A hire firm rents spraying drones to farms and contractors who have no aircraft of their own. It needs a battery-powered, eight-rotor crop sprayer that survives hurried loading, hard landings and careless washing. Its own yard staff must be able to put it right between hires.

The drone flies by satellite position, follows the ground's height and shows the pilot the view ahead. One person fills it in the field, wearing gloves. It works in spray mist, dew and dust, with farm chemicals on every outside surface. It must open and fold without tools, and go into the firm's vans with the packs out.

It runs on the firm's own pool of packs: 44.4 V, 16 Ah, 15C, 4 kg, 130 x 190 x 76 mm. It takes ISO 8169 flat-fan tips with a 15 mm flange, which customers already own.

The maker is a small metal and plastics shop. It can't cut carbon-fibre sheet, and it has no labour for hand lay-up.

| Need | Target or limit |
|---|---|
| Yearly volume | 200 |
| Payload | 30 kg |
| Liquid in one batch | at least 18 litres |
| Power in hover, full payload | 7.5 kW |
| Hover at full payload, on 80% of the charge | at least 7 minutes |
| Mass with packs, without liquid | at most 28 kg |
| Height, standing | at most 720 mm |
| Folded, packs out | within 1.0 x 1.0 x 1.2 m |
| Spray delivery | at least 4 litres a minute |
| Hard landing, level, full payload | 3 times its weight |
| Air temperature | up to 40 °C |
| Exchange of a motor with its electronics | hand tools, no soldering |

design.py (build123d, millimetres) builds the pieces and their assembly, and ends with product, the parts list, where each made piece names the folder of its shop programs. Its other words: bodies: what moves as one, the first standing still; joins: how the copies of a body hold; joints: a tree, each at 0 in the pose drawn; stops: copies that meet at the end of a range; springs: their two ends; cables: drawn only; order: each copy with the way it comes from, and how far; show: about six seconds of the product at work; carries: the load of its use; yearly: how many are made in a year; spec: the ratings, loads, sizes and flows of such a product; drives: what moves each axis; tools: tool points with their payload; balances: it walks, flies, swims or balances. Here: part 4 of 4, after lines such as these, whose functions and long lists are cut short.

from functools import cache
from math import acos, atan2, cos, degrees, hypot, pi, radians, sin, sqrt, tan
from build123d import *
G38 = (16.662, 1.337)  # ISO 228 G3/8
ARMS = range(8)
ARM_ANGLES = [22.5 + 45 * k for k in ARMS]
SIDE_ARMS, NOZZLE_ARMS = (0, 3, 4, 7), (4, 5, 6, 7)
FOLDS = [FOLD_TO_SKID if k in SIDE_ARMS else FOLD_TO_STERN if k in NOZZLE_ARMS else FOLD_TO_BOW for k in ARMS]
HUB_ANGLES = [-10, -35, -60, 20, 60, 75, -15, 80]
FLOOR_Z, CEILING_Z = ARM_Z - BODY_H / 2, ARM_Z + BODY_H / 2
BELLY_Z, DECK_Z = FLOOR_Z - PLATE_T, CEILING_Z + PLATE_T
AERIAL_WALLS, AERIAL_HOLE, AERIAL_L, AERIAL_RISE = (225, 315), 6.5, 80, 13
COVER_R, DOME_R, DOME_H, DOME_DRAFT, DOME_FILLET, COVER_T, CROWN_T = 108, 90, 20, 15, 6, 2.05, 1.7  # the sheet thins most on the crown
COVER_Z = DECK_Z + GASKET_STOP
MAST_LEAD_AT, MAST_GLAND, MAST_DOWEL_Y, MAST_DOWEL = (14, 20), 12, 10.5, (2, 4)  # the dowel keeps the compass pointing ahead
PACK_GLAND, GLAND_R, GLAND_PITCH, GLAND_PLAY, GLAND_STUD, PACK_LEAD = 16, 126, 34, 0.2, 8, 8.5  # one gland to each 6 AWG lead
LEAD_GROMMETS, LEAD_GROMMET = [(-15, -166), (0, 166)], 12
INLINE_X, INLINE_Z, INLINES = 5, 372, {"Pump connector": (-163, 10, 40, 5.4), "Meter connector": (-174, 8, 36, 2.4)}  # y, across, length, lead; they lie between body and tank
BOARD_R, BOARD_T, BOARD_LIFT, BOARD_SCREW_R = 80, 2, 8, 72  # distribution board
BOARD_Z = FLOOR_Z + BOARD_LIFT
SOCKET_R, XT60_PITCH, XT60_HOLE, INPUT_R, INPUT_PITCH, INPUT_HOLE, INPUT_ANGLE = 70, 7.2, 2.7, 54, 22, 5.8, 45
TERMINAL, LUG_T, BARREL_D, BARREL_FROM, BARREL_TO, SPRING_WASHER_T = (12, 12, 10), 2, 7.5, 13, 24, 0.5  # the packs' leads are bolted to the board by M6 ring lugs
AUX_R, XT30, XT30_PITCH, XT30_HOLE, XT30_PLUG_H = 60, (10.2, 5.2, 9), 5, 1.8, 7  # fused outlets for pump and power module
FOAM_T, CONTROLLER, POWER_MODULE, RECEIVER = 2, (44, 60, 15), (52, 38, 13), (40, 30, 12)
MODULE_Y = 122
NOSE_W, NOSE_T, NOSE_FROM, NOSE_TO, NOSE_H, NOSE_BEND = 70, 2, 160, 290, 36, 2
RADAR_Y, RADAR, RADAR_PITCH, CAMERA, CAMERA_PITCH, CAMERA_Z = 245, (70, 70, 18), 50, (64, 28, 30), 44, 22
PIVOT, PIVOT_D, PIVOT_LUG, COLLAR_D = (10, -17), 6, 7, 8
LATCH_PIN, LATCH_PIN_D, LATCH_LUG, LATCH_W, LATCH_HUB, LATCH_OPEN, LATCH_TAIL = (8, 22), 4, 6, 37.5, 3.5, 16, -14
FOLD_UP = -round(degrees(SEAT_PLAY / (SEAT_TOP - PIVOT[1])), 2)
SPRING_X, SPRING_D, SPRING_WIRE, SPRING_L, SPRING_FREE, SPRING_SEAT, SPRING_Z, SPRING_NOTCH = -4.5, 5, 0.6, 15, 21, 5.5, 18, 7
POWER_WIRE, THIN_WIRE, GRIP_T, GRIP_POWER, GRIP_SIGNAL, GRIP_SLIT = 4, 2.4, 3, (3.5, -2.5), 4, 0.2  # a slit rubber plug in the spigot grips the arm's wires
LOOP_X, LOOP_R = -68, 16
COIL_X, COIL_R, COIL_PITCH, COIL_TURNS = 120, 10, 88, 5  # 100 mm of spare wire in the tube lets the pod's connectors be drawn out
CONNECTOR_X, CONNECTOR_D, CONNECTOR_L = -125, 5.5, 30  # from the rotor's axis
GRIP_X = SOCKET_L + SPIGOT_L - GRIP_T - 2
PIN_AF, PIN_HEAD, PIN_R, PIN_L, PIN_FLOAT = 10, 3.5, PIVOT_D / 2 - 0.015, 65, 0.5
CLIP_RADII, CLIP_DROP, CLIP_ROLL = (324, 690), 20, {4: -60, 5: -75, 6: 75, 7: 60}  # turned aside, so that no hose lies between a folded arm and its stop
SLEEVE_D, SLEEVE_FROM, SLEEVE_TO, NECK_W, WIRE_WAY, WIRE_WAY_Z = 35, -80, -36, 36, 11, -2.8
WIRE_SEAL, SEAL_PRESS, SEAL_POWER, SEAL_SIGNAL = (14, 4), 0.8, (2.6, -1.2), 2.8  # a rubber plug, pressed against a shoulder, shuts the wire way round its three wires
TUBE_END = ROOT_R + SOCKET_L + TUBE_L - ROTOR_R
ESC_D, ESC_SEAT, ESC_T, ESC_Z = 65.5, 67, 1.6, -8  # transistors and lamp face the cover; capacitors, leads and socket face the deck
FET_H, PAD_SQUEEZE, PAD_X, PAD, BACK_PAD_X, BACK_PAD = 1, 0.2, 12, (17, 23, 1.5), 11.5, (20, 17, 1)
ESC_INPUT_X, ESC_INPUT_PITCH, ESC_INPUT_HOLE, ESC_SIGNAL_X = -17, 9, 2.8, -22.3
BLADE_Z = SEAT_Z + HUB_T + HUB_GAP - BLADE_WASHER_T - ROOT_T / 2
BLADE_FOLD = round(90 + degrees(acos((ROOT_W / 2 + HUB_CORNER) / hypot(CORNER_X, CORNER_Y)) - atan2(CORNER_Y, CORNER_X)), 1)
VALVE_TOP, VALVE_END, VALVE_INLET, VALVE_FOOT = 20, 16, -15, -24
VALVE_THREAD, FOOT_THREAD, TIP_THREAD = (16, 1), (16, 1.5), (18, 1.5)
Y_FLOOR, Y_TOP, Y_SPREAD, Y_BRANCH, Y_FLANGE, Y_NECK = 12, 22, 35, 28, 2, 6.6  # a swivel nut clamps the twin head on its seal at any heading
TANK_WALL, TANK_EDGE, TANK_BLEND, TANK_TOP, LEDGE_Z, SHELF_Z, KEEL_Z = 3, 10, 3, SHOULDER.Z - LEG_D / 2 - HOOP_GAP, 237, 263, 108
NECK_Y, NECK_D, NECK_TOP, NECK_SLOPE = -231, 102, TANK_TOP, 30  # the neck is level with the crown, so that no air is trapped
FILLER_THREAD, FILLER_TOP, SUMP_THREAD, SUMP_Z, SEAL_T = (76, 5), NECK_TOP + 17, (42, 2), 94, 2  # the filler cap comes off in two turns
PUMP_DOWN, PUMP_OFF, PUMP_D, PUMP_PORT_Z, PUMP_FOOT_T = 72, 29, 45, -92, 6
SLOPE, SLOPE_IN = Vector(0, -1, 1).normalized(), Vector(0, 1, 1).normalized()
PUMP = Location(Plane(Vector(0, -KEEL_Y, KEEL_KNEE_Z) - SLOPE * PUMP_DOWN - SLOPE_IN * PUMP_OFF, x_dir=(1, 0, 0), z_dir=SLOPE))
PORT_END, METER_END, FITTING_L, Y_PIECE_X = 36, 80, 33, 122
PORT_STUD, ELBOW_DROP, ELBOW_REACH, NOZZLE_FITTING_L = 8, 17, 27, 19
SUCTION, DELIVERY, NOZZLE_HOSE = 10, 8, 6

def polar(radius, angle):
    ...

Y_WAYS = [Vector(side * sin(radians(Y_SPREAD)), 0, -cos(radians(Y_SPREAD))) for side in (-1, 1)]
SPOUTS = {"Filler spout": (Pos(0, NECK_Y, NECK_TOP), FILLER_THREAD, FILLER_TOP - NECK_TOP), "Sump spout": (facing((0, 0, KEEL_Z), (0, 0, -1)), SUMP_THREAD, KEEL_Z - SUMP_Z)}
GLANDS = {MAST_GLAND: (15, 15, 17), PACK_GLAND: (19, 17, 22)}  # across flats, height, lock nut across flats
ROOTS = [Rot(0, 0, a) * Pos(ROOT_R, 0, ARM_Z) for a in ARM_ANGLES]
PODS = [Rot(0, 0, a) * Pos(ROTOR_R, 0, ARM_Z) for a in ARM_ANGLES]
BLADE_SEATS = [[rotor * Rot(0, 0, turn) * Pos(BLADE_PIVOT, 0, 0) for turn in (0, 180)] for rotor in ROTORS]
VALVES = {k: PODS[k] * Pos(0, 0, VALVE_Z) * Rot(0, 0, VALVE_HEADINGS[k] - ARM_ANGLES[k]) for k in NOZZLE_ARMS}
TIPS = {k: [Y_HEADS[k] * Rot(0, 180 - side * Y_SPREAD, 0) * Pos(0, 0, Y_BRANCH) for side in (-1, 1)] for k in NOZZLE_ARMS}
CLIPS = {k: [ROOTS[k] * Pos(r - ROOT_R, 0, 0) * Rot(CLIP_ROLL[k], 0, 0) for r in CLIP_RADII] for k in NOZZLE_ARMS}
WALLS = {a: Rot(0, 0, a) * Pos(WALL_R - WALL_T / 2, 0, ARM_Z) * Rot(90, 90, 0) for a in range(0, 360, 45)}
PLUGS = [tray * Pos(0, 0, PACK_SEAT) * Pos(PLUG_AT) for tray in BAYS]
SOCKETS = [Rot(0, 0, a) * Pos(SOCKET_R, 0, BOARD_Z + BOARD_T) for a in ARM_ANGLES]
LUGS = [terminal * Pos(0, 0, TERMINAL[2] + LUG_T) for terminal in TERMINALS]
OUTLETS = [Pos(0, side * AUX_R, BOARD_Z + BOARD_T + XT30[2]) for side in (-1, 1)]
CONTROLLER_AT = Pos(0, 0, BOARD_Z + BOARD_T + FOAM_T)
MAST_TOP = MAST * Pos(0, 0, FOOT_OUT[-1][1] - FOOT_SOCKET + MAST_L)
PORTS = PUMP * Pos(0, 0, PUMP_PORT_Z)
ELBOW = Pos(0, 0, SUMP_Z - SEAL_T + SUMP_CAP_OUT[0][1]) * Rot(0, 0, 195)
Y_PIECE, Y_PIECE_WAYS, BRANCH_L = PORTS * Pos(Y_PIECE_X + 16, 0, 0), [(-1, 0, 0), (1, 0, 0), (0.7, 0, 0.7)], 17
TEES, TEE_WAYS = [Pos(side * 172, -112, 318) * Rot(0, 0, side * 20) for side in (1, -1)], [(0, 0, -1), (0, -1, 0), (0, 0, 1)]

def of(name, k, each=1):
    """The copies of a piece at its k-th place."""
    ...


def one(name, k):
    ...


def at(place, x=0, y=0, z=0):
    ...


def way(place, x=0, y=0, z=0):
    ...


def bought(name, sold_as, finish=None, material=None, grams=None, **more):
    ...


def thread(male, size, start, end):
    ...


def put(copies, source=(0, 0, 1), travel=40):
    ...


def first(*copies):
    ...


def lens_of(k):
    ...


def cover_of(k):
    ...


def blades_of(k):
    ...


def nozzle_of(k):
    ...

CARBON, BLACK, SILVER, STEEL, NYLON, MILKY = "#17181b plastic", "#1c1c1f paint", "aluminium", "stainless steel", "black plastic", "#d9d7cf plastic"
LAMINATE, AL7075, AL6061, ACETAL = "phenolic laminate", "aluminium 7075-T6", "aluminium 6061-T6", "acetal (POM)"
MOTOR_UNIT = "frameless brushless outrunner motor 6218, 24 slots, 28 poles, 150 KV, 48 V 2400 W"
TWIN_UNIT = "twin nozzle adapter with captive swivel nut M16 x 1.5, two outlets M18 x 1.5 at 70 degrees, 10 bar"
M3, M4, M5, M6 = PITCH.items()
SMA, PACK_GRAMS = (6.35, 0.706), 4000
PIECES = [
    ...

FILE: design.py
    bought("Pump head", "diaphragm pump head with check valves, 5 l/min, 3.5 bar, G3/8 ports", NYLON, "PA6-GF30", 90, threads=[thread(True, G38, (s * PORT_END, 0, PUMP_PORT_Z), (s * (PORT_END - 15), 0, PUMP_PORT_Z)) for s in (-1, 1)]),
    bought("Flow meter", "turbine flow meter G3/8, 0.3 to 10 l/min, Hall pulse, 5 V", "#3c3c3e plastic", "PA6-GF30", 38,
           threads=[thread(False, G38, (PORT_END - 14, 0, 0), (PORT_END, 0, 0)), thread(True, G38, (METER_END, 0, 0), (METER_END - 8, 0, 0))]),
    *[bought(name, f"push-in fitting G3/8 female, {hose} mm tube, with sealing ring, 10 bar", "white plastic", ACETAL, 9, threads=[thread(False, G38, 0, PORT_STUD)])
      for name, hose in (("Inlet fitting", SUCTION), ("Outlet fitting", DELIVERY))],
    bought("Y piece", "push-in reducing Y piece, 8 mm hose to two of 6 mm, 10 bar", NYLON, "PBT-GF30", 9), bought("Tee", "push-in tee for 6 mm hose, 10 bar", "light grey plastic", "PBT-GF30", 7),
    bought("Hose clip", "nylon hose clip for 30 mm tube and 6 mm hose", NYLON, "PA6", 1.3),
    *[bought(name, "soft self-adhesive insulating thermal pad {} x {} x {}, 6 W/m K".format(*size), "light blue rubber", "silicone", grams) for name, size, grams in (("Thermal pad", PAD, 1.8), ("Back thermal pad", BACK_PAD, 1))],
    bought("Stator", MOTOR_UNIT, "copper", "electrical steel M270-35A", 222),
    bought("Magnet set", MOTOR_UNIT, "nickel", "steel", 50),
    bought("Y head", TWIN_UNIT, NYLON, ACETAL, 9, threads=[thread(True, TIP_THREAD, tuple(w * Y_BRANCH), tuple(w * (Y_BRANCH - 9))) for w in Y_WAYS]),
    bought("Swivel nut", TWIN_UNIT, NYLON, ACETAL, 4, threads=[thread(False, FOOT_THREAD, Y_TOP, Y_FLOOR)]),
    bought("Nozzle fitting", "push-in fitting M6, 6 mm tube, straight, with sealing ring, 10 bar", NYLON, "PBT-GF30", 4, threads=[thread(True, M6, -5, 0)]),
    bought("Diaphragm", "anti-drip valve diaphragm 15 mm, FKM", "black rubber", "rubber FKM", 0.5), bought("Nozzle screen", "nozzle screen 80 mesh with FKM sealing rim", "black rubber", "rubber FKM", 0.6),
    bought("Tip gasket", "nozzle cap gasket 16 x 8 x 1.2, FKM", "black rubber", "rubber FKM", 0.3), bought("Spray tip", "flat-fan spray tip 110-02, ISO 10625 yellow", "#ecc62c plastic", ACETAL, 1.2),
]

BODIES = {"frame": ["Lower plate-1"], "pump rotor": ["Pump rotor-1"], "filler cap": ["Filler cap-1", "Vent valve-1"]}
JOINTS = [{"name": "pump", "type": "hinge", "on": "frame", "moves": "pump rotor", "at": at(PUMP), "axis": way(PUMP, z=1)},
          {"name": "filler", "type": "screw", "on": "frame", "moves": "filler cap", "at": [0, NECK_Y, FILLER_TOP], "axis": [0, 0, 1], "pitch": FILLER_THREAD[1], "range": [0, 3 * 360], "comes_out": True}]
DRIVES = [{"joint": "pump", "by": ["Pump motor-1", "Pump rotor-1"], "rated": 0.16, "peak": 0.4, "speed": 18000}]
JOINS = [[f"Hoop-{h}", f"Skid-{s}", "weld"] for h in (1, 2) for s in (1, 2)]  # TIG butt welds at mid-leg, where the leg bends least
JOINS += [[one(name, 0), "Tank-1", "weld"] for name in SPOUTS]  # spin welds
JOINS += [[one(half, i), one("Hoop", 1 - i % 2), "clamp"] for i in range(4) for half in ("Leg saddle", "Leg cap")]
JOINS += [["Pump end cap-1", "Pump motor-1", "press"], ["Vent valve-1", "Filler cap-1", "press"], ["Mast dowel-1", "Mast foot-1", "press"],
          ["Mast-1", "Mast foot-1", "glue"], ["Mast-1", "Puck seat-1", "glue"], ["Satellite receiver-1", "Puck seat-1", "glue"],
          ["Controller foam-1", "Power board-1", "glue"], ["Controller foam-1", "Flight controller-1", "glue"], ["Module foam-1", "Power module-1", "glue"], ["Module foam-2", "Receiver-1", "glue"]]
JOINS += [[copy, "Lower plate-1", "glue"] for copy in of("Module foam", 0, 2)] + [[copy, "Upper plate-1", "press"] for copy in of("Press nut", 0, 8) + of("Bearer press nut", 0, 8)]
JOINS += [[copy, "Tank-1", "overmould"] for copy in of("Tank insert", 0, 4)] + [[one("Rail pad", i), one("Tray rail", i // 2), "glue"] for i in range(4)]
JOINS += [[one("Pack mat", i), one("Tray", i), "glue"] for i in range(2)]
JOINS += [[one("Strap", i), one(name, i // 2), "tie"] for i in range(4) for name in ("Pack", "Tray")]  # drawn tight through a buckle, and held by hook and loop
JOINS += [[one(f"{name} plug", i), one(socket, i), "press"] for name, socket, count in (("Pack", "Pack", 2), ("Arm power", "Arm power socket", 8), ("Outlet", "Outlet socket", 2)) for i in range(count)]  # plugged in by hand
JOINS += [[copy, "Power board-1", "solder"] for copy in of("Pack terminal", 0, 4) + of("Outlet socket", 0, 2) + of("Arm fuse", 0, 8)]
STOPS, SPRINGS = [], []

for k in ARMS:
    n, root, pod = k + 1, ROOTS[k], PODS[k]
    fold = FOLDS[k]
    BODIES[f"arm {n}"] = [copy for name, each in (("Socket", 1), ("Hinge bush", 2), ("Arm tube", 1), ("Tube screw", 1), ("Motor mount", 1), ("Pinch screw", 2), ("Speed controller", 1), ("Thermal pad", 1),
                                                  ("Wire grip", 1), ("Wire seal", 1), ("Socket cable bush", 1), ("Back thermal pad", 1), ("Mount screw", 1), ("Pod screw", 4), ("Pod seal", 1),
                                                  ("Pod power connector", 2), ("Pod signal connector", 1), ("Phase plug", 1), ("Phase socket", 1), ("Motor base", 1), ("Base screw", 4), ("Stator", 1),
                                                  ("Plug seal", 1), ("Plug screw", 2), ("Stator dowel", 1), ("Bearing outer ring", 2)) for copy in of(name, k, each)] + [cover_of(k), lens_of(k), *nozzle_of(k)]
    BODIES[f"latch {n}"] = of("Latch", k)
    BODIES[f"rotor {n}"] = [copy for name, each in (("Bell", 1), ("Motor shaft", 1), ("Flux ring", 1), ("Magnet set", 1), ("Bearing inner ring", 2), ("Shaft washer", 1), ("Shaft screw", 1), ("Hub", 1),
                                                    ("Bearing spring", 1), ("Hub plate", 1), ("Hub screw", 4), ("Blade bolt", 2), ("Pivot sleeve", 2), ("Friction ring", 2), ("Blade washer", 2)) for copy in of(name, k, each)]
    JOINTS += [{"name": f"latch {n}", "type": "hinge", "on": "frame", "moves": f"latch {n}", "at": at(root, LATCH_PIN[0], 0, LATCH_PIN[1]), "axis": way(root, y=-1), "range": [0, LATCH_OPEN]},
               {"name": f"fold {n}", "type": "hinge", "on": "frame", "moves": f"arm {n}", "at": at(root, PIVOT[0], 0, PIVOT[1]), "axis": way(root, y=1), "range": [FOLD_UP, fold],
                "after": {f"latch {n}": LATCH_OPEN}, "holds_by": [one("Latch", k), one("Socket", k)]},  # folded with the packs off and the machine on its stand
               {"name": f"rotor {n}", "type": "hinge", "on": f"arm {n}", "moves": f"rotor {n}", "at": at(pod), "axis": [0, 0, 1]}]
    for letter, copy, eye, seat, friction in zip("ab", blades_of(k), of("Blade bush", k, 2), BLADE_SEATS[k], of("Friction ring", k, 2)):
        BODIES[f"blade {n}{letter}"] = [copy, eye]
        JOINS.append([copy, eye, "overmould"])
        JOINTS.append({"name": f"blade {n}{letter}", "type": "hinge", "on": f"rotor {n}", "moves": f"blade {n}{letter}", "at": at(seat, z=BLADE_Z), "axis": [0, 0, 1],
                       "range": [-BLADE_FOLD, BLADE_FOLD], "holds_by": [friction, eye]})
    # 0.064 N m/A. 65 N and 2 N m at 4000 rpm (31 A) carry 53 kg; the controller's limit of 55 A gives 3.5 N m, 5300 rpm and 1.75 times that thrust
    DRIVES.append({"joint": f"rotor {n}", "by": [one("Stator", k), one("Magnet set", k)], "rated": 2.3, "peak": 3.5, "speed": 33000})
    STOPS += [{"joint": f"fold {n}", "at": FOLD_UP, "between": [one("Socket", k), one("Fork", k)]},
              {"joint": f"fold {n}", "at": fold, "between": [one("Arm tube", k), ("Skid-1" if k in (0, 7) else "Skid-2") if k in SIDE_ARMS else "Tank-1"]},
              {"joint": f"latch {n}", "at": 0, "between": [one("Latch", k), one("Fork", k)]}, {"joint": f"latch {n}", "at": LATCH_OPEN, "between": [one("Latch", k), "Upper plate-1"]}]
    SPRINGS.append({"copy": one("Latch spring", k), "from": ["frame", at(root, SPRING_X, 0, SPRING_Z)], "to": [f"latch {n}", at(root, SPRING_X, 0, SPRING_Z + SPRING_L)]})
    JOINS += [[one(a, k), one(b, k), how] for a, b, how in (("Socket", "Arm tube", "glue"), ("Motor mount", "Arm tube", "clamp"), ("Latch pin", "Fork", "press"), ("Stator", "Motor base", "glue"),
                                                            ("Motor shaft", "Bell", "press"), ("Flux ring", "Bell", "press"), ("Magnet set", "Flux ring", "glue"))]
    JOINS += [[copy, one(name, k), "press"] for each, name in (("Hinge bush", "Socket"), ("Bearing outer ring", "Motor base")) for copy in of(each, k, 2)]
    JOINS += [[copy, one("Motor shaft", k), "press"] for copy in of("Bearing inner ring", k, 2)]  # a push fit, so that the bell comes off once the shaft screw is out
    JOINS += [[one(a, k), one(b, k), "press"] for a, b in (("Wire grip", "Socket"), ("Wire seal", "Motor mount"), ("Fork cable bush", "Fork"), ("Socket cable bush", "Socket"), ("Stator dowel", "Motor base"))]
    JOINS += [[one(a, k), one(b, k), how] for a, b, how in (("Phase plug", "Stator", "solder"), ("Phase socket", "Speed controller", "solder"))]
    JOINS += [[copy, one(name, k), "glue"] for screw, each, name in (("Shaft screw", 1, "Motor shaft"), ("Hub screw", 4, "Bell"), ("Blade bolt", 2, "Hub")) for copy in of(screw, k, each)]  # threadlocker
    JOINS += [[lens_of(k), cover_of(k), "glue"], [one("Thermal pad", k), cover_of(k), "glue"], [one("Back thermal pad", k), one("Motor mount", k), "glue"], [one("Arm power socket", k), "Power board-1", "solder"]]
    JOINS += [[one("Stem insert", i), one("Valve body", i), "press"] for i, arm in enumerate(NOZZLE_ARMS) if arm == k]  # knurled, and melted in
    JOINS += [[copy, one("Arm tube", k), "clamp"] for copy in nozzle_of(k) if copy.startswith("Hose clip")]

ABOVE, BELOW = (0, 0, 1), (0, 0, -1)


def arm_steps(k):
    n, root = k + 1, ROOTS[k]
    out, back, left, right = way(root, x=1), way(root, x=-1), way(root, y=1), way(root, y=-1)
    rings = [[inner, outer] for inner, outer in zip(of("Bearing inner ring", k, 2), of("Bearing outer ring", k, 2))]
    bushes, nozzle = of("Hinge bush", k, 2), nozzle_of(k)
    steps = [{"group": f"bell {n}", "steps": [first(one("Bell", k)), put(one("Motor shaft", k)), put(one("Flux ring", k), BELOW), put(one("Magnet set", k), BELOW)]},
             {"group": f"motor {n}", "steps": [first(one("Motor base", k)), put(rings[0], BELOW), put(rings[1]), put(one("Stator dowel", k)), put(one("Stator", k)), put(one("Phase plug", k), BELOW),
                                               put(one("Plug seal", k), BELOW), put(one("Bearing spring", k)), put(f"@bell {n}"), put(one("Shaft washer", k), BELOW), put(one("Shaft screw", k), BELOW)]},
             {"group": f"controller {n}", "steps": [first(one("Speed controller", k)), put(one("Phase socket", k))]},
             {"group": f"pod cover {n}", "steps": [first(cover_of(k)), put(lens_of(k), BELOW), *([put(nozzle[0], BELOW), put(of("Bracket screw", NOZZLE_ARMS.index(k), 2))] if nozzle else []), put(one("Thermal pad", k)), put(one("Pod seal", k))]},
             {"group": f"pod {n}", "steps": [first(one("Motor mount", k)), put(f"@motor {n}"), put(of("Base screw", k, 4), BELOW), put(of("Plug screw", k, 2), BELOW), put(one("Back thermal pad", k), BELOW),
                                             put(f"@controller {n}", BELOW), put(one("Wire seal", k), back, 50), put(f"@pod cover {n}", BELOW), put(of("Pod screw", k, 4), BELOW),
                                             put([*of("Pod power connector", k, 2), one("Pod signal connector", k)], back)]},
             {"group": f"boom {n}", "steps": [first(one("Socket", k)), put(bushes[0], left), put(bushes[1], right), put(one("Socket cable bush", k), back), put(one("Wire grip", k), out),
                                              put(one("Arm tube", k), out, 60), put(one("Tube screw", k)), *([put(nozzle[-2:], out, 560)] if nozzle else []), put(f"@pod {n}", out, 100),
                                              put(one("Mount screw", k), BELOW), put(of("Pinch screw", k, 2), right)]},
             put(f"@boom {n}", out, 160), put(of("Hinge shim", k, 2), BELOW, 15), put(one("Hinge pin", k), left, PIN_L + 2), *[put(one(name, k), right, 15) for name in ("Hinge spring", "Hinge washer", "Hinge nut")],
             put(one("Latch spring", k), ABOVE, 10), put(one("Latch", k), ABOVE, 14), put(one("Latch pin", k), left, 52)]
    if nozzle:
        i, along, against = NOZZLE_ARMS.index(k), way(VALVES[k], x=1), way(VALVES[k], x=-1)
        tips = [put(of(name, i, 2)[side], way(TIPS[k][side], z=1), 25) for side in (0, 1) for name in ("Tip gasket", "Spray tip", "Tip cap")]
        steps += [{"group": f"nozzle {n}", "steps": [first(one("Valve body", i)), put(one("Nozzle fitting", i), against), *[put(one(name, i), along) for name in ("Diaphragm", "Valve spring", "Valve cap")],
                                                     put(one("Stem insert", i)), put(one("Nozzle stem", i)), put(one("Nozzle screen", i), BELOW), put([one("Y head", i), one("Swivel nut", i)], BELOW), *tips]},
                  put(f"@nozzle {n}", BELOW), put(one("Stem screw", i), out)]
    return steps


OFF_TANK, THROUGH_HATCH = way(PUMP, y=-1), [(9, 0, 0), (0, 0, 20), (-40, 0, 0), (0, 0, 60)]
# Every screw without a lock nut takes threadlocker, which also seals those of the pods. An arm's harness goes into the socket by its bullet ends, before grip and tube,
# and is plugged to the pod's leads at the tube's mouth. The packs' leads get their plugs, glands and lugs on the bench, with the upper plate. The nozzles are aimed last,
# by stem screw and swivel nut. Other wires and hoses are laid as their ends are fitted
ORDER = [
    *[{"group": f"fork {k + 1}", "steps": [first(one("Fork", k)), put(one("Fork cable bush", k), way(ROOTS[k], x=-1), 45)]} for k in ARMS],
    first("Lower plate-1"), *[put(f"@fork {k + 1}") for k in ARMS], put(of("Lower plate screw", 0, 32), BELOW), put(of("Lead grommet", 0, 2)),
    {"group": "landing gear", "steps": [first("Hoop-1"), put("Skid-1", BELOW), put("Skid-2", BELOW), put("Hoop-2")]},
    put(of("Leg saddle", 0, 4), BELOW), put(of("Standoff", 0, 8)), put("@landing gear", BELOW), put(of("Leg cap", 0, 4), BELOW), put(of("Leg screw", 0, 8), BELOW),
    put(of("Board post", 0, 4)), put(of("Post screw", 0, 4), BELOW),
    {"group": "power board", "steps": [first("Power board-1"), put(of("Arm power socket", 0, 8) + of("Pack terminal", 0, 4) + of("Outlet socket", 0, 2)), put(of("Arm fuse", 0, 8), BELOW)]},
    put("@power board"), put(of("Board screw", 0, 4)),
    put(["Controller foam-1", *of("Module foam", 0, 2)]), put(["Flight controller-1", "Power module-1", "Receiver-1"]),
    {"group": "nose", "steps": [first("Nose bracket-1"), put("Terrain radar-1", BELOW), put(of("Radar screw", 0, 2)), put("Camera-1", (0, 1, 0)), put(of("Camera screw", 0, 2), (0, -1, 0))]},
    put("@nose", BELOW), put(of("Nose screw", 0, 2), BELOW), put(of("Nose nut", 0, 2)),
    {"group": "pump", "steps": [first("Pump motor-1", "Pump rotor-1"), put("Pump end cap-1", SLOPE), put("Pump head-1", -SLOPE), put(of("Pump head screw", 0, 4), -SLOPE, 12),
                                put("Flow meter-1", (1, 0, 0)), put("Inlet fitting-1", (-1, 0, 0)), put("Outlet fitting-1", (1, 0, 0))]},
    {"group": "tank", "steps": [first("Tank-1"), put(of("Tank insert", 0, 4), OFF_TANK), put("Filler spout-1"), put("Sump spout-1", BELOW), put("@pump", OFF_TANK), put(of("Pump screw", 0, 4), OFF_TANK),
                                put("Strainer-1", BELOW), put("Sump cap-1", BELOW), put("Sump elbow-1", BELOW), put(of("Shelf washer", 0, 4), ABOVE, 100)]},
    put([one(name, 0) for name in INLINES], BELOW), put(of("Hanger rod", 0, 4), BELOW), put(of("Rod washer", 0, 4)), put(of("Rod screw", 0, 4)),
    put("@tank", BELOW, 370), put(of("Tank washer", 0, 4), BELOW), put(of("Tank nut", 0, 4), BELOW),
    *[{"group": f"aerial wall {i + 1}", "steps": [first(one("Aerial wall", i)), put(one("Aerial socket", i), way(WALLS[a], z=-1)), put(one("Aerial", i), way(WALLS[a], z=1))]} for i, a in enumerate(AERIAL_WALLS)],
    put(of("Side wall", 0, 6)), put("@aerial wall 1"), put("@aerial wall 2"),
    {"group": "deck", "steps": [first("Upper plate-1"), put(of("Press nut", 0, 8) + of("Bearer press nut", 0, 8), BELOW), put(of("Pack gland", 0, 4)), put(of("Pack gland nut", 0, 4), BELOW)]},
    put("@deck"), put(of("Upper plate screw", 0, 40)),
    *[put(of(name, 0, 4)) for name in ("Pack lug", "Terminal washer", "Terminal screw")], put(of("Outlet plug", 0, 2)),
    *[step for k in ARMS for step in arm_steps(k)], *[{"put": [one("Arm power plug", k)], "path": [at(Rot(0, 0, ARM_ANGLES[k]), *move) for move in THROUGH_HATCH]} for k in ARMS],
    *[step for i in (0, 1) for step in (
        {"group": f"tray {i + 1}", "steps": [first(one("Tray", i)), put(of("Pack stop", i, 2), BELOW), put(of("Stop screw", i, 4)), put(of("Stop nut", i, 4), BELOW), put(of("Tray bearer", i, 2), BELOW),
                                             put(of("Tray screw", i, 4)), put(one("Tray rail", i), BELOW), put(of("Rail screw", i, 2), BELOW), put(of("Rail pad", i, 2), BELOW)]},
        put(f"@tray {i + 1}"), put(of("Bearer screw", i, 4)))],
    put("Y piece-1", (1, 0, 0)), put("Tee-1", (1, 0, 0)), put("Tee-2", (-1, 0, 0)),
    {"group": "mast foot", "steps": [first("Mast foot-1"), put("Mast dowel-1", BELOW)]},
    {"group": "cover", "steps": [first("Cover-1"), put("Mast gland-1"), put("Mast gland nut-1", BELOW), put("@mast foot"), put("Mast washer-1", BELOW), put("Mast nut-1", BELOW), put("Mast-1"), put("Puck seat-1"),
                                 put("Satellite receiver-1")]},
    put("Cover gasket-1"), put(of("Cover spacer", 0, 8)), put("@cover"), put(of("Cover screw", 0, 8)), put("Filler gasket-1"), put("Filler cap-1"), put("Vent valve-1"),
    *[{"group": blade, "steps": [first(eye), put(blade)]} for k in ARMS for blade, eye in zip(blades_of(k), of("Blade bush", k, 2))],
    put(of("Hub", 0, 8)), put(of("Pivot sleeve", 0, 16)), put(of("Friction ring", 0, 16)), *[put(f"@{blade}") for k in ARMS for blade in blades_of(k)],
    put(of("Blade washer", 0, 16)), put(of("Hub plate", 0, 8)), put(of("Hub screw", 0, 32)), put(of("Blade bolt", 0, 16)),
    put(of("Pack mat", 0, 2)), put(of("Pack", 0, 2), ABOVE, 80), {"put": of("Strap", 0, 4), "in_place": "wound"}, put("Pack plug-1", (0, 1, 0)), put("Pack plug-2", (0, -1, 0)),
]


def cable(d, finish, *stations):
    """Stations are (body, point) or (body, point, direction); where none is given, it follows the neighbours."""
    points, through = [Vector(s[1]) for s in stations], []
    for i, station in enumerate(stations):
        chords = [(b - a).normalized() for a, b in zip(points[max(i - 1, 0):i + 1], points[max(i - 1, 0) + 1:i + 2])]
        heading = Vector(station[2]) if len(station) > 2 else sum(chords, Vector())
        through.append([station[0], [round(v, 2) for v in points[i]], [round(v, 4) for v in heading.normalized()]])
    return {"d": d, "finish": finish, "through": through}


def on(body, place, point, heading=None):
    return (body, at(place, *point), way(place, *heading)) if heading else (body, at(place, *point))


def fixed(*points):
    return [("frame", p[:3], p[3]) if len(p) > 3 else ("frame", p) for p in points]


def service_loop(k, z, rise):
    """A turn of wire behind the fork, which pays out the 25 mm that the fold takes."""
    side = 1 if k % 2 else -1
    return [on("frame", ROOTS[k], (LOOP_X + LOOP_R * sin(radians(a)), side * LOOP_R * (1 - cos(radians(a))), z + rise * a / 360), (*polar(1, side * a), rise / (2 * pi * LOOP_R))) for a in range(0, 361, 90)]


def spare_wire(k, y, z):
    """From the wire grip to the pod's connector, in a long coil."""
    arm, start, twist = f"arm {k + 1}", degrees(atan2(z, y)), 2 * pi * COIL_R / COIL_PITCH
    coil = [on(arm, ROOTS[k], (COIL_X + COIL_PITCH * a / 360, *polar(COIL_R, start + a)), (1, *polar(twist, start + a + 90))) for a in range(0, 360 * COIL_TURNS + 1, 90)]
    return [*[on(arm, ROOTS[k], (x, y, z), AHEAD) for x in (GRIP_X - 4, GRIP_X + GRIP_T + 4)], *coil, *[on(arm, PODS[k], (CONNECTOR_X + x, y, z), AHEAD) for x in (-4, CONNECTOR_L / 2)]]


def inline(name, end):
    """Into (end 0) or out of (end 1) a connector under the body."""
    y, _, length, _ = INLINES[name]
    return [(INLINE_X + x + end * (length - 2), y, INLINE_Z, AHEAD) for x in (-2, 4)]


def pod_lead(k, y, z):
    """The start of a speed controller's lead, in its connector."""
    return [on(f"arm {k + 1}", PODS[k], (CONNECTOR_X + x, y, z), AHEAD) for x in (CONNECTOR_L / 2, CONNECTOR_L + 4)]


# Rails
#   44.4 V (50.4 full), 170 A in hover at 53 kg and 400 A peak: two packs in parallel (240 A each), each by a QS10 plug and two 6 AWG leads, bolted to the power board by ring lugs. Pulling the plugs cuts every drive.
#     The packs' own boards guard these leads against a short; each arm has its own fuse.
#   44.4 V, 21 A a rotor in hover and 50 A peak: 80 A fuse under the power board, XT60 socket, two 12 AWG wires through the arm, bullet connectors, speed controller, three-pole plug of the stator.
#     The windings take 31 A in hover. Each controller reads its shunts and a thermistor at the bridge: it limits at 55 A, eases off from 100 C, and stops a blocked rotor.
#   44.4 V, 1.4 A: fused XT30 outlet of the power board, sleeved lead and sealed connector to the pump; the flight controller's speed wire joins this lead.
#   44.4 V, 0.6 A: second fused XT30 outlet to the power module, which gives 5 V 3 A (flight controller, receiver, satellite receiver, flow meter) and 12 V 3 A (camera, floodlights, radar).
#   12 V and 3.3 V are made on each speed controller, for its gate driver, processor and lamp.
# Signals: one twisted pair from the flight controller to each speed controller, a CAN pair from the radar to the flight controller, and a video lead from the camera to the receiver.
#   The radio disarms the motors; if it is silent for 2 s, the flight controller lands the machine and stops them. There are no brakes or encoders.
RED, DARK, HOSE, AHEAD = "red rubber", "black rubber", "clear", (1, 0, 0)
BOARD_TOP, ESC_TOP, PORT_Z = BOARD_Z + BOARD_T, ESC_Z + ESC_T, at(CONTROLLER_AT, z=CONTROLLER[2] / 2)[2]
CABLES = []
for k in ARMS:
    arm, root, pod = f"arm {k + 1}", ROOTS[k], PODS[k]
    for side, colour in ((1, RED), (-1, DARK)):
        y, grip = side * 2.2, (side * GRIP_POWER[0], GRIP_POWER[1])
        CABLES.append(cable(POWER_WIRE, colour, on("frame", SOCKETS[k], (23, side * XT60_PITCH / 2, 4.1), AHEAD), *service_loop(k, -1.8 - 2.2 * side, 9), on("frame", root, (-14, y, -3), AHEAD), *spare_wire(k, *grip)))
        CABLES.append(cable(POWER_WIRE, colour, *pod_lead(k, *grip), *[on(arm, pod, (TUBE_END + x, side * SEAL_POWER[0], WIRE_WAY_Z + SEAL_POWER[1]), AHEAD) for x in (-10, 8)],
                            on(arm, pod, (ESC_INPUT_X, side * ESC_INPUT_PITCH / 2, ESC_TOP + 1.5), (1, 0, -0.2))))
    east, north = (1 if k in (0, 1, 6, 7) else -1), (1 if k < 4 else -1)
    port = (east * (CONTROLLER[0] / 2 - 2), north * CONTROLLER[1] / 10 * (1 if k in SIDE_ARMS else 3), PORT_Z, (east, 0, 0))
    CABLES.append(cable(THIN_WIRE, "white rubber", *fixed(port, *([] if k in SIDE_ARMS else [(east * 33, north * 30, PORT_Z + 10, (0, north, 0.3))])), on("frame", root, (-100, 0, 7), AHEAD),
                        *service_loop(k, 13, 3), on("frame", root, (-14, 0, 2), AHEAD), *spare_wire(k, 0, GRIP_SIGNAL)))
    CABLES.append(cable(THIN_WIRE, "white rubber", *pod_lead(k, 0, GRIP_SIGNAL), *[on(arm, pod, (TUBE_END + x, 0, WIRE_WAY_Z + SEAL_SIGNAL), AHEAD) for x in (-10, 6)],
                        on(arm, pod, (ESC_SIGNAL_X, 0, ESC_TOP + 0.5), (1, 0, -1.2))))
for i, plug_at in enumerate(PLUGS):
    across = Rot(0, 0, INPUT_ANGLE + 180 * i)
    for side, colour in ((1, RED), (-1, DARK)):
        y = side * GLAND_PITCH / 2
        CABLES.append(cable(PACK_LEAD, DARK if i else colour, on("frame", plug_at, (-10.5, 7, side * 5), (-1, 0, 0)), on("frame", plug_at, (-58, 4, side * 5 - 2), (-1, -0.15, -0.1)),
                            *[on("frame", across, (GLAND_R, y, z), BELOW) for z in (DECK_Z + GLANDS[PACK_GLAND][1] + 2, DECK_Z - 4)],
                            on("frame", across, (GLAND_R - 26, 0.8 * y, BOARD_TOP + 7), (-1, -side * 0.15, 0)), on("frame", LUGS[2 * i + (side < 0)], (BARREL_TO, 0, -BARREL_D / 2), (-1, 0, 0))))
(rear_x, rear_y), (nose_x, nose_y) = LEAD_GROMMETS
CABLES += [
    cable(5.4, DARK, on("frame", OUTLETS[0], (0, 0, XT30_PLUG_H), ABOVE), *fixed((-1, -78, 430, (0, -1, 0)), (-4, -112, 419), (-9, -146, 412), (rear_x, rear_y + 1.25, BELLY_Z + 1, BELOW), *inline("Pump connector", 0))),
    cable(5.4, DARK, *fixed(*inline("Pump connector", 1), (64, -180, 364), (63, -214, 326), (78, -246, 256), (70, -226, 206)), on("frame", PUMP, (36, -4, 24)), on("frame", PUMP, (14, 4, 0), (-0.4, 0, -1))),
    cable(2.4, DARK, *fixed((-8, -CONTROLLER[1] / 2, PORT_Z, (0, -1, 0)), (-9, -70, 411), (-20, -110, 415), (-20, -150, 413), (rear_x, rear_y - 2.75, BELLY_Z + 1, BELOW), *inline("Meter connector", 0))),
    cable(2.4, DARK, *fixed(*inline("Meter connector", 1), (58, -187, 365), (62, -218, 329), (79, -250, 255), (73, -228, 203)), on("frame", PUMP, (42, -4, 12)), on("frame", PUMP, (45, 0, -30)), on("frame", PORTS, (54, 0, 18.5), BELOW)),
    cable(2.4, "white rubber", *fixed((8, -CONTROLLER[1] / 2, PORT_Z, (0, -1, 0)), (9, -66, 412), (-4, -112, 419, (-0.3, -1, 0)))),
    cable(4, RED, on("frame", OUTLETS[1], (0, 0, XT30_PLUG_H), ABOVE), *fixed((0, 80, 430, (0, 1, 0)), (0, MODULE_Y - 10, FLOOR_Z + FOAM_T + POWER_MODULE[2], BELOW))),
    *[cable(3, DARK, *fixed((x, s * CONTROLLER[1] / 2, PORT_Z, (0, s, 0)), (x, s * 72, PORT_Z + 4, (0, s, 0)), (x, s * (MODULE_Y - size[1] / 2), FLOOR_Z + 10, (0, s, -0.2))))
      for x, s, size in ((12, 1, POWER_MODULE), (-14, -1, RECEIVER))],
    *[cable(1.8, DARK, *fixed((s * (RECEIVER[0] / 2 - 2), 9 - MODULE_Y, FLOOR_Z + 8, (s, 0, 0)), (s * 50, -100, FLOOR_Z + 6), (s * 100, -104, FLOOR_Z + 12)), on("frame", WALLS[a], (0, 0, -9), ABOVE))
      for s, a in zip((-1, 1), AERIAL_WALLS)],
    cable(3, DARK, on("frame", MAST_TOP, (6, 0, 0), BELOW), on("frame", MAST_TOP, (7, -6, -60)), *fixed((*MAST_LEAD_AT, COVER_Z + DOME_H + 30, BELOW), (*MAST_LEAD_AT, at(CONTROLLER_AT, z=CONTROLLER[2])[2], BELOW))),
    # Radar and camera: 12 V from the power module, then their signal leads
    cable(3, DARK, *fixed((-2, MODULE_Y + POWER_MODULE[1] / 2, FLOOR_Z + 12, (0, 1, 0.2)), (nose_x - 2, nose_y - 1.6, BELLY_Z + 1, BELOW), (-2, 186, 371, (0, 1, 0)), (-2, RADAR_Y - RADAR[1] / 2, 373, (0, 1, 0)))),
    cable(3, DARK, *fixed((2, MODULE_Y + POWER_MODULE[1] / 2, FLOOR_Z + 12, (0, 1, 0.2)), (nose_x + 2, nose_y - 1.6, BELLY_Z + 1, BELOW), (20, 182, 371, (1, 1, 0)), (45, 220, 378, (0, 1, 0.3)),
                          (50, NOSE_TO, BELLY_Z + 13, (0, 1, 0.3)), (CAMERA[0] / 2, NOSE_TO + 16, BELLY_Z + CAMERA_Z - 2, (-1, 0, 0)))),
    cable(THIN_WIRE, "white rubber", *fixed((-8, CONTROLLER[1] / 2, PORT_Z, (0, 1, 0)), (-8, 100, FLOOR_Z + 20, (0, 1, 0)), (-4, 140, FLOOR_Z + 20, (0, 1, 0)), (nose_x - 1.8, nose_y + 2, BELLY_Z + 1, BELOW), (-2, 186, 376, (0, 1, 0)),
                                            (-2, RADAR_Y - RADAR[1] / 2, 379, (0, 1, 0)))),
    cable(THIN_WIRE, DARK, *fixed((8, -MODULE_Y, FLOOR_Z + FOAM_T + RECEIVER[2], ABOVE), (8, -90, FLOOR_Z + 34, (0, 1, 0)), (8, 60, FLOOR_Z + 34, (0, 1, 0)), (3, 142, FLOOR_Z + 21, (0, 1, -0.2)),
                                  (nose_x + 1.8, nose_y + 2, BELLY_Z + 1, BELOW), (19, 184, 375, (1, 1, 0)), (43, 220, 382, (0, 1, 0.3)), (48, NOSE_TO, BELLY_Z + 17, (0, 1, 0.3)),
                                  (CAMERA[0] / 2, NOSE_TO + 16, BELLY_Z + CAMERA_Z + 2, (-1, 0, 0)))),
    # Hoses: sump to pump, meter to Y piece, Y piece to the tees, tees to the nozzles
    cable(SUCTION, HOSE, *[on("frame", ELBOW, (x, 0, -ELBOW_DROP), AHEAD) for x in (7, ELBOW_REACH + 2)], *fixed((-78, -22, 72), (-120, -62, 94, (0, -1, 0.35))), on("frame", PORTS, (-PORT_END - FITTING_L - 2, 0, 0), AHEAD), on("frame", PORTS, (-PORT_END - 7, 0, 0), AHEAD)),
    cable(DELIVERY, HOSE, on("frame", PORTS, (METER_END + 7, 0, 0), AHEAD), on("frame", Y_PIECE, (-8, 0, 0), AHEAD)),
    cable(NOZZLE_HOSE, HOSE, on("frame", Y_PIECE, (10, 0, 0), AHEAD), on("frame", Y_PIECE, (20, 0, 0), AHEAD), *fixed((194, -108, 160, ABOVE), (184, -112, 245)), on("frame", TEES[0], (0, 0, -20), ABOVE), on("frame", TEES[0], (0, 0, -8), ABOVE)),
    cable(NOZZLE_HOSE, HOSE, on("frame", Y_PIECE, (8, 0, 8), Y_PIECE_WAYS[2]), on("frame", Y_PIECE, (15, 0, 15), Y_PIECE_WAYS[2]), *fixed((164, -148, 160), (105, -170, 192), (0, -178, 210), (-90, -148, 178), (-150, -128, 172), (-184, -114, 225)),
          on("frame", TEES[1], (0, 0, -20), ABOVE), on("frame", TEES[1], (0, 0, -8), ABOVE)),
]
for k in NOZZLE_ARMS:
    arm, s = f"arm {k + 1}", 1 if k > 5 else -1
    tee_at, mouth = TEES[s < 0], TEE_WAYS[2 if k in SIDE_ARMS else 1]
    loop = [(s * 192, -110, 362, (s, 0, 0)), (s * 232, -98, 356, (s, 0.1, 0))] if k in SIDE_ARMS else [(s * 160, -172, 286), (s * 124, -206, 246), (s * 84, -214, 258), (s * 64, -214, 312), (s * 82, -226, 360, (s * 0.7, -0.45, 0.6))]
    outward = Vector(way(VALVES[k], x=-1)).dot(Vector(way(PODS[k], x=1))) > 0
    swing = 1 if Vector(way(VALVES[k], x=-1)).dot(Vector(way(PODS[k], y=1))) > 0 and k in SIDE_ARMS else s
    CABLES.append(cable(NOZZLE_HOSE, HOSE, *[on("frame", tee_at, tuple(Vector(mouth) * reach), mouth) for reach in (8, BRANCH_L + 2)], *fixed(*loop),
                        *[on(arm, place, (x, 0, -CLIP_DROP), AHEAD) for place in CLIPS[k] for x in (-6, 6)], on(arm, PODS[k], (SLEEVE_FROM - 10, CLIP_ROLL[k] / 5, -24), (1, 0, -0.2)),
                        *([on(arm, PODS[k], (0, swing * 30, -36))] if outward else []), on(arm, VALVES[k], (VALVE_INLET - 42, 0, 22), BELOW) if outward else on(arm, VALVES[k], (VALVE_INLET - 48, 0, 18)),
                        *[on(arm, VALVES[k], (VALVE_INLET - x, 0, 0), AHEAD) for x in (NOZZLE_FITTING_L + 1, 3)]))

SPIN = {f"rotor {k + 1}": -1 if k % 2 else 1 for k in ARMS}
ACROSS = {f"rotor {k + 1}": (ARM_ANGLES[k] + 90 - HUB_ANGLES[k] + 180) % 360 - 180 for k in ARMS}  # hubs across their arms, so that the blades fold along the tubes
STOWED = {f"blade {k + 1}{letter}": angle for k in ARMS for letter, angle in (("a", 90), ("b", -90))}
product = {
    "name": "Eight-rotor crop spraying drone",
    "yearly": 200,
    "pieces": {name: entry for piece in PIECES for name, entry in piece.items()},
    "bodies": BODIES, "joins": JOINS, "joints": JOINTS, "stops": STOPS, "springs": SPRINGS, "drives": DRIVES, "cables": CABLES, "order": ORDER,
    "tools": [{"on": "Tank-1", "at": [0, 0, LEDGE_Z], "payload_kg": 30}],  # the airframe's rating; the tank fills to its neck with 20.4 litres, and takes a batch of 20
    "carries": [{"on": ["Tank-1"], "newtons": 295}],
    "balances": True,
    "show": [{"move": {**ACROSS, **STOWED, **{f"latch {k + 1}": LATCH_OPEN for k in ARMS}}, "seconds": 0.7},
             {"move": {f"fold {k + 1}": FOLDS[k] for k in ARMS}, "seconds": 0.9},
             {"move": {f"fold {k + 1}": 0 for k in ARMS}, "seconds": 0.9},
             {"move": {**{name: 0 for name in STOWED}, **{f"latch {k + 1}": 0 for k in ARMS}}, "seconds": 0.5},
             {"light": True, "seconds": 0.2},
             {"move": {name: ACROSS[name] + 360 * hand for name, hand in SPIN.items()}, "seconds": 0.8},
             {"move": {"pump": 1440, **{name: 2160 * hand for name, hand in SPIN.items()}}, "seconds": 2.6, "steady": True}],
    "spec": {"grams": 14000 + 2 * PACK_GRAMS, "size": [None, None, 640], "volts": 44.4, "watts": 7500,  # 14 kg empty, and two packs
             "flows": [{"of": "water", "bar": 0.03, "in": [0, NECK_Y, FILLER_TOP - 5], "out": at(ELBOW, 15, 0, -ELBOW_DROP), "bore": 4}]},
}
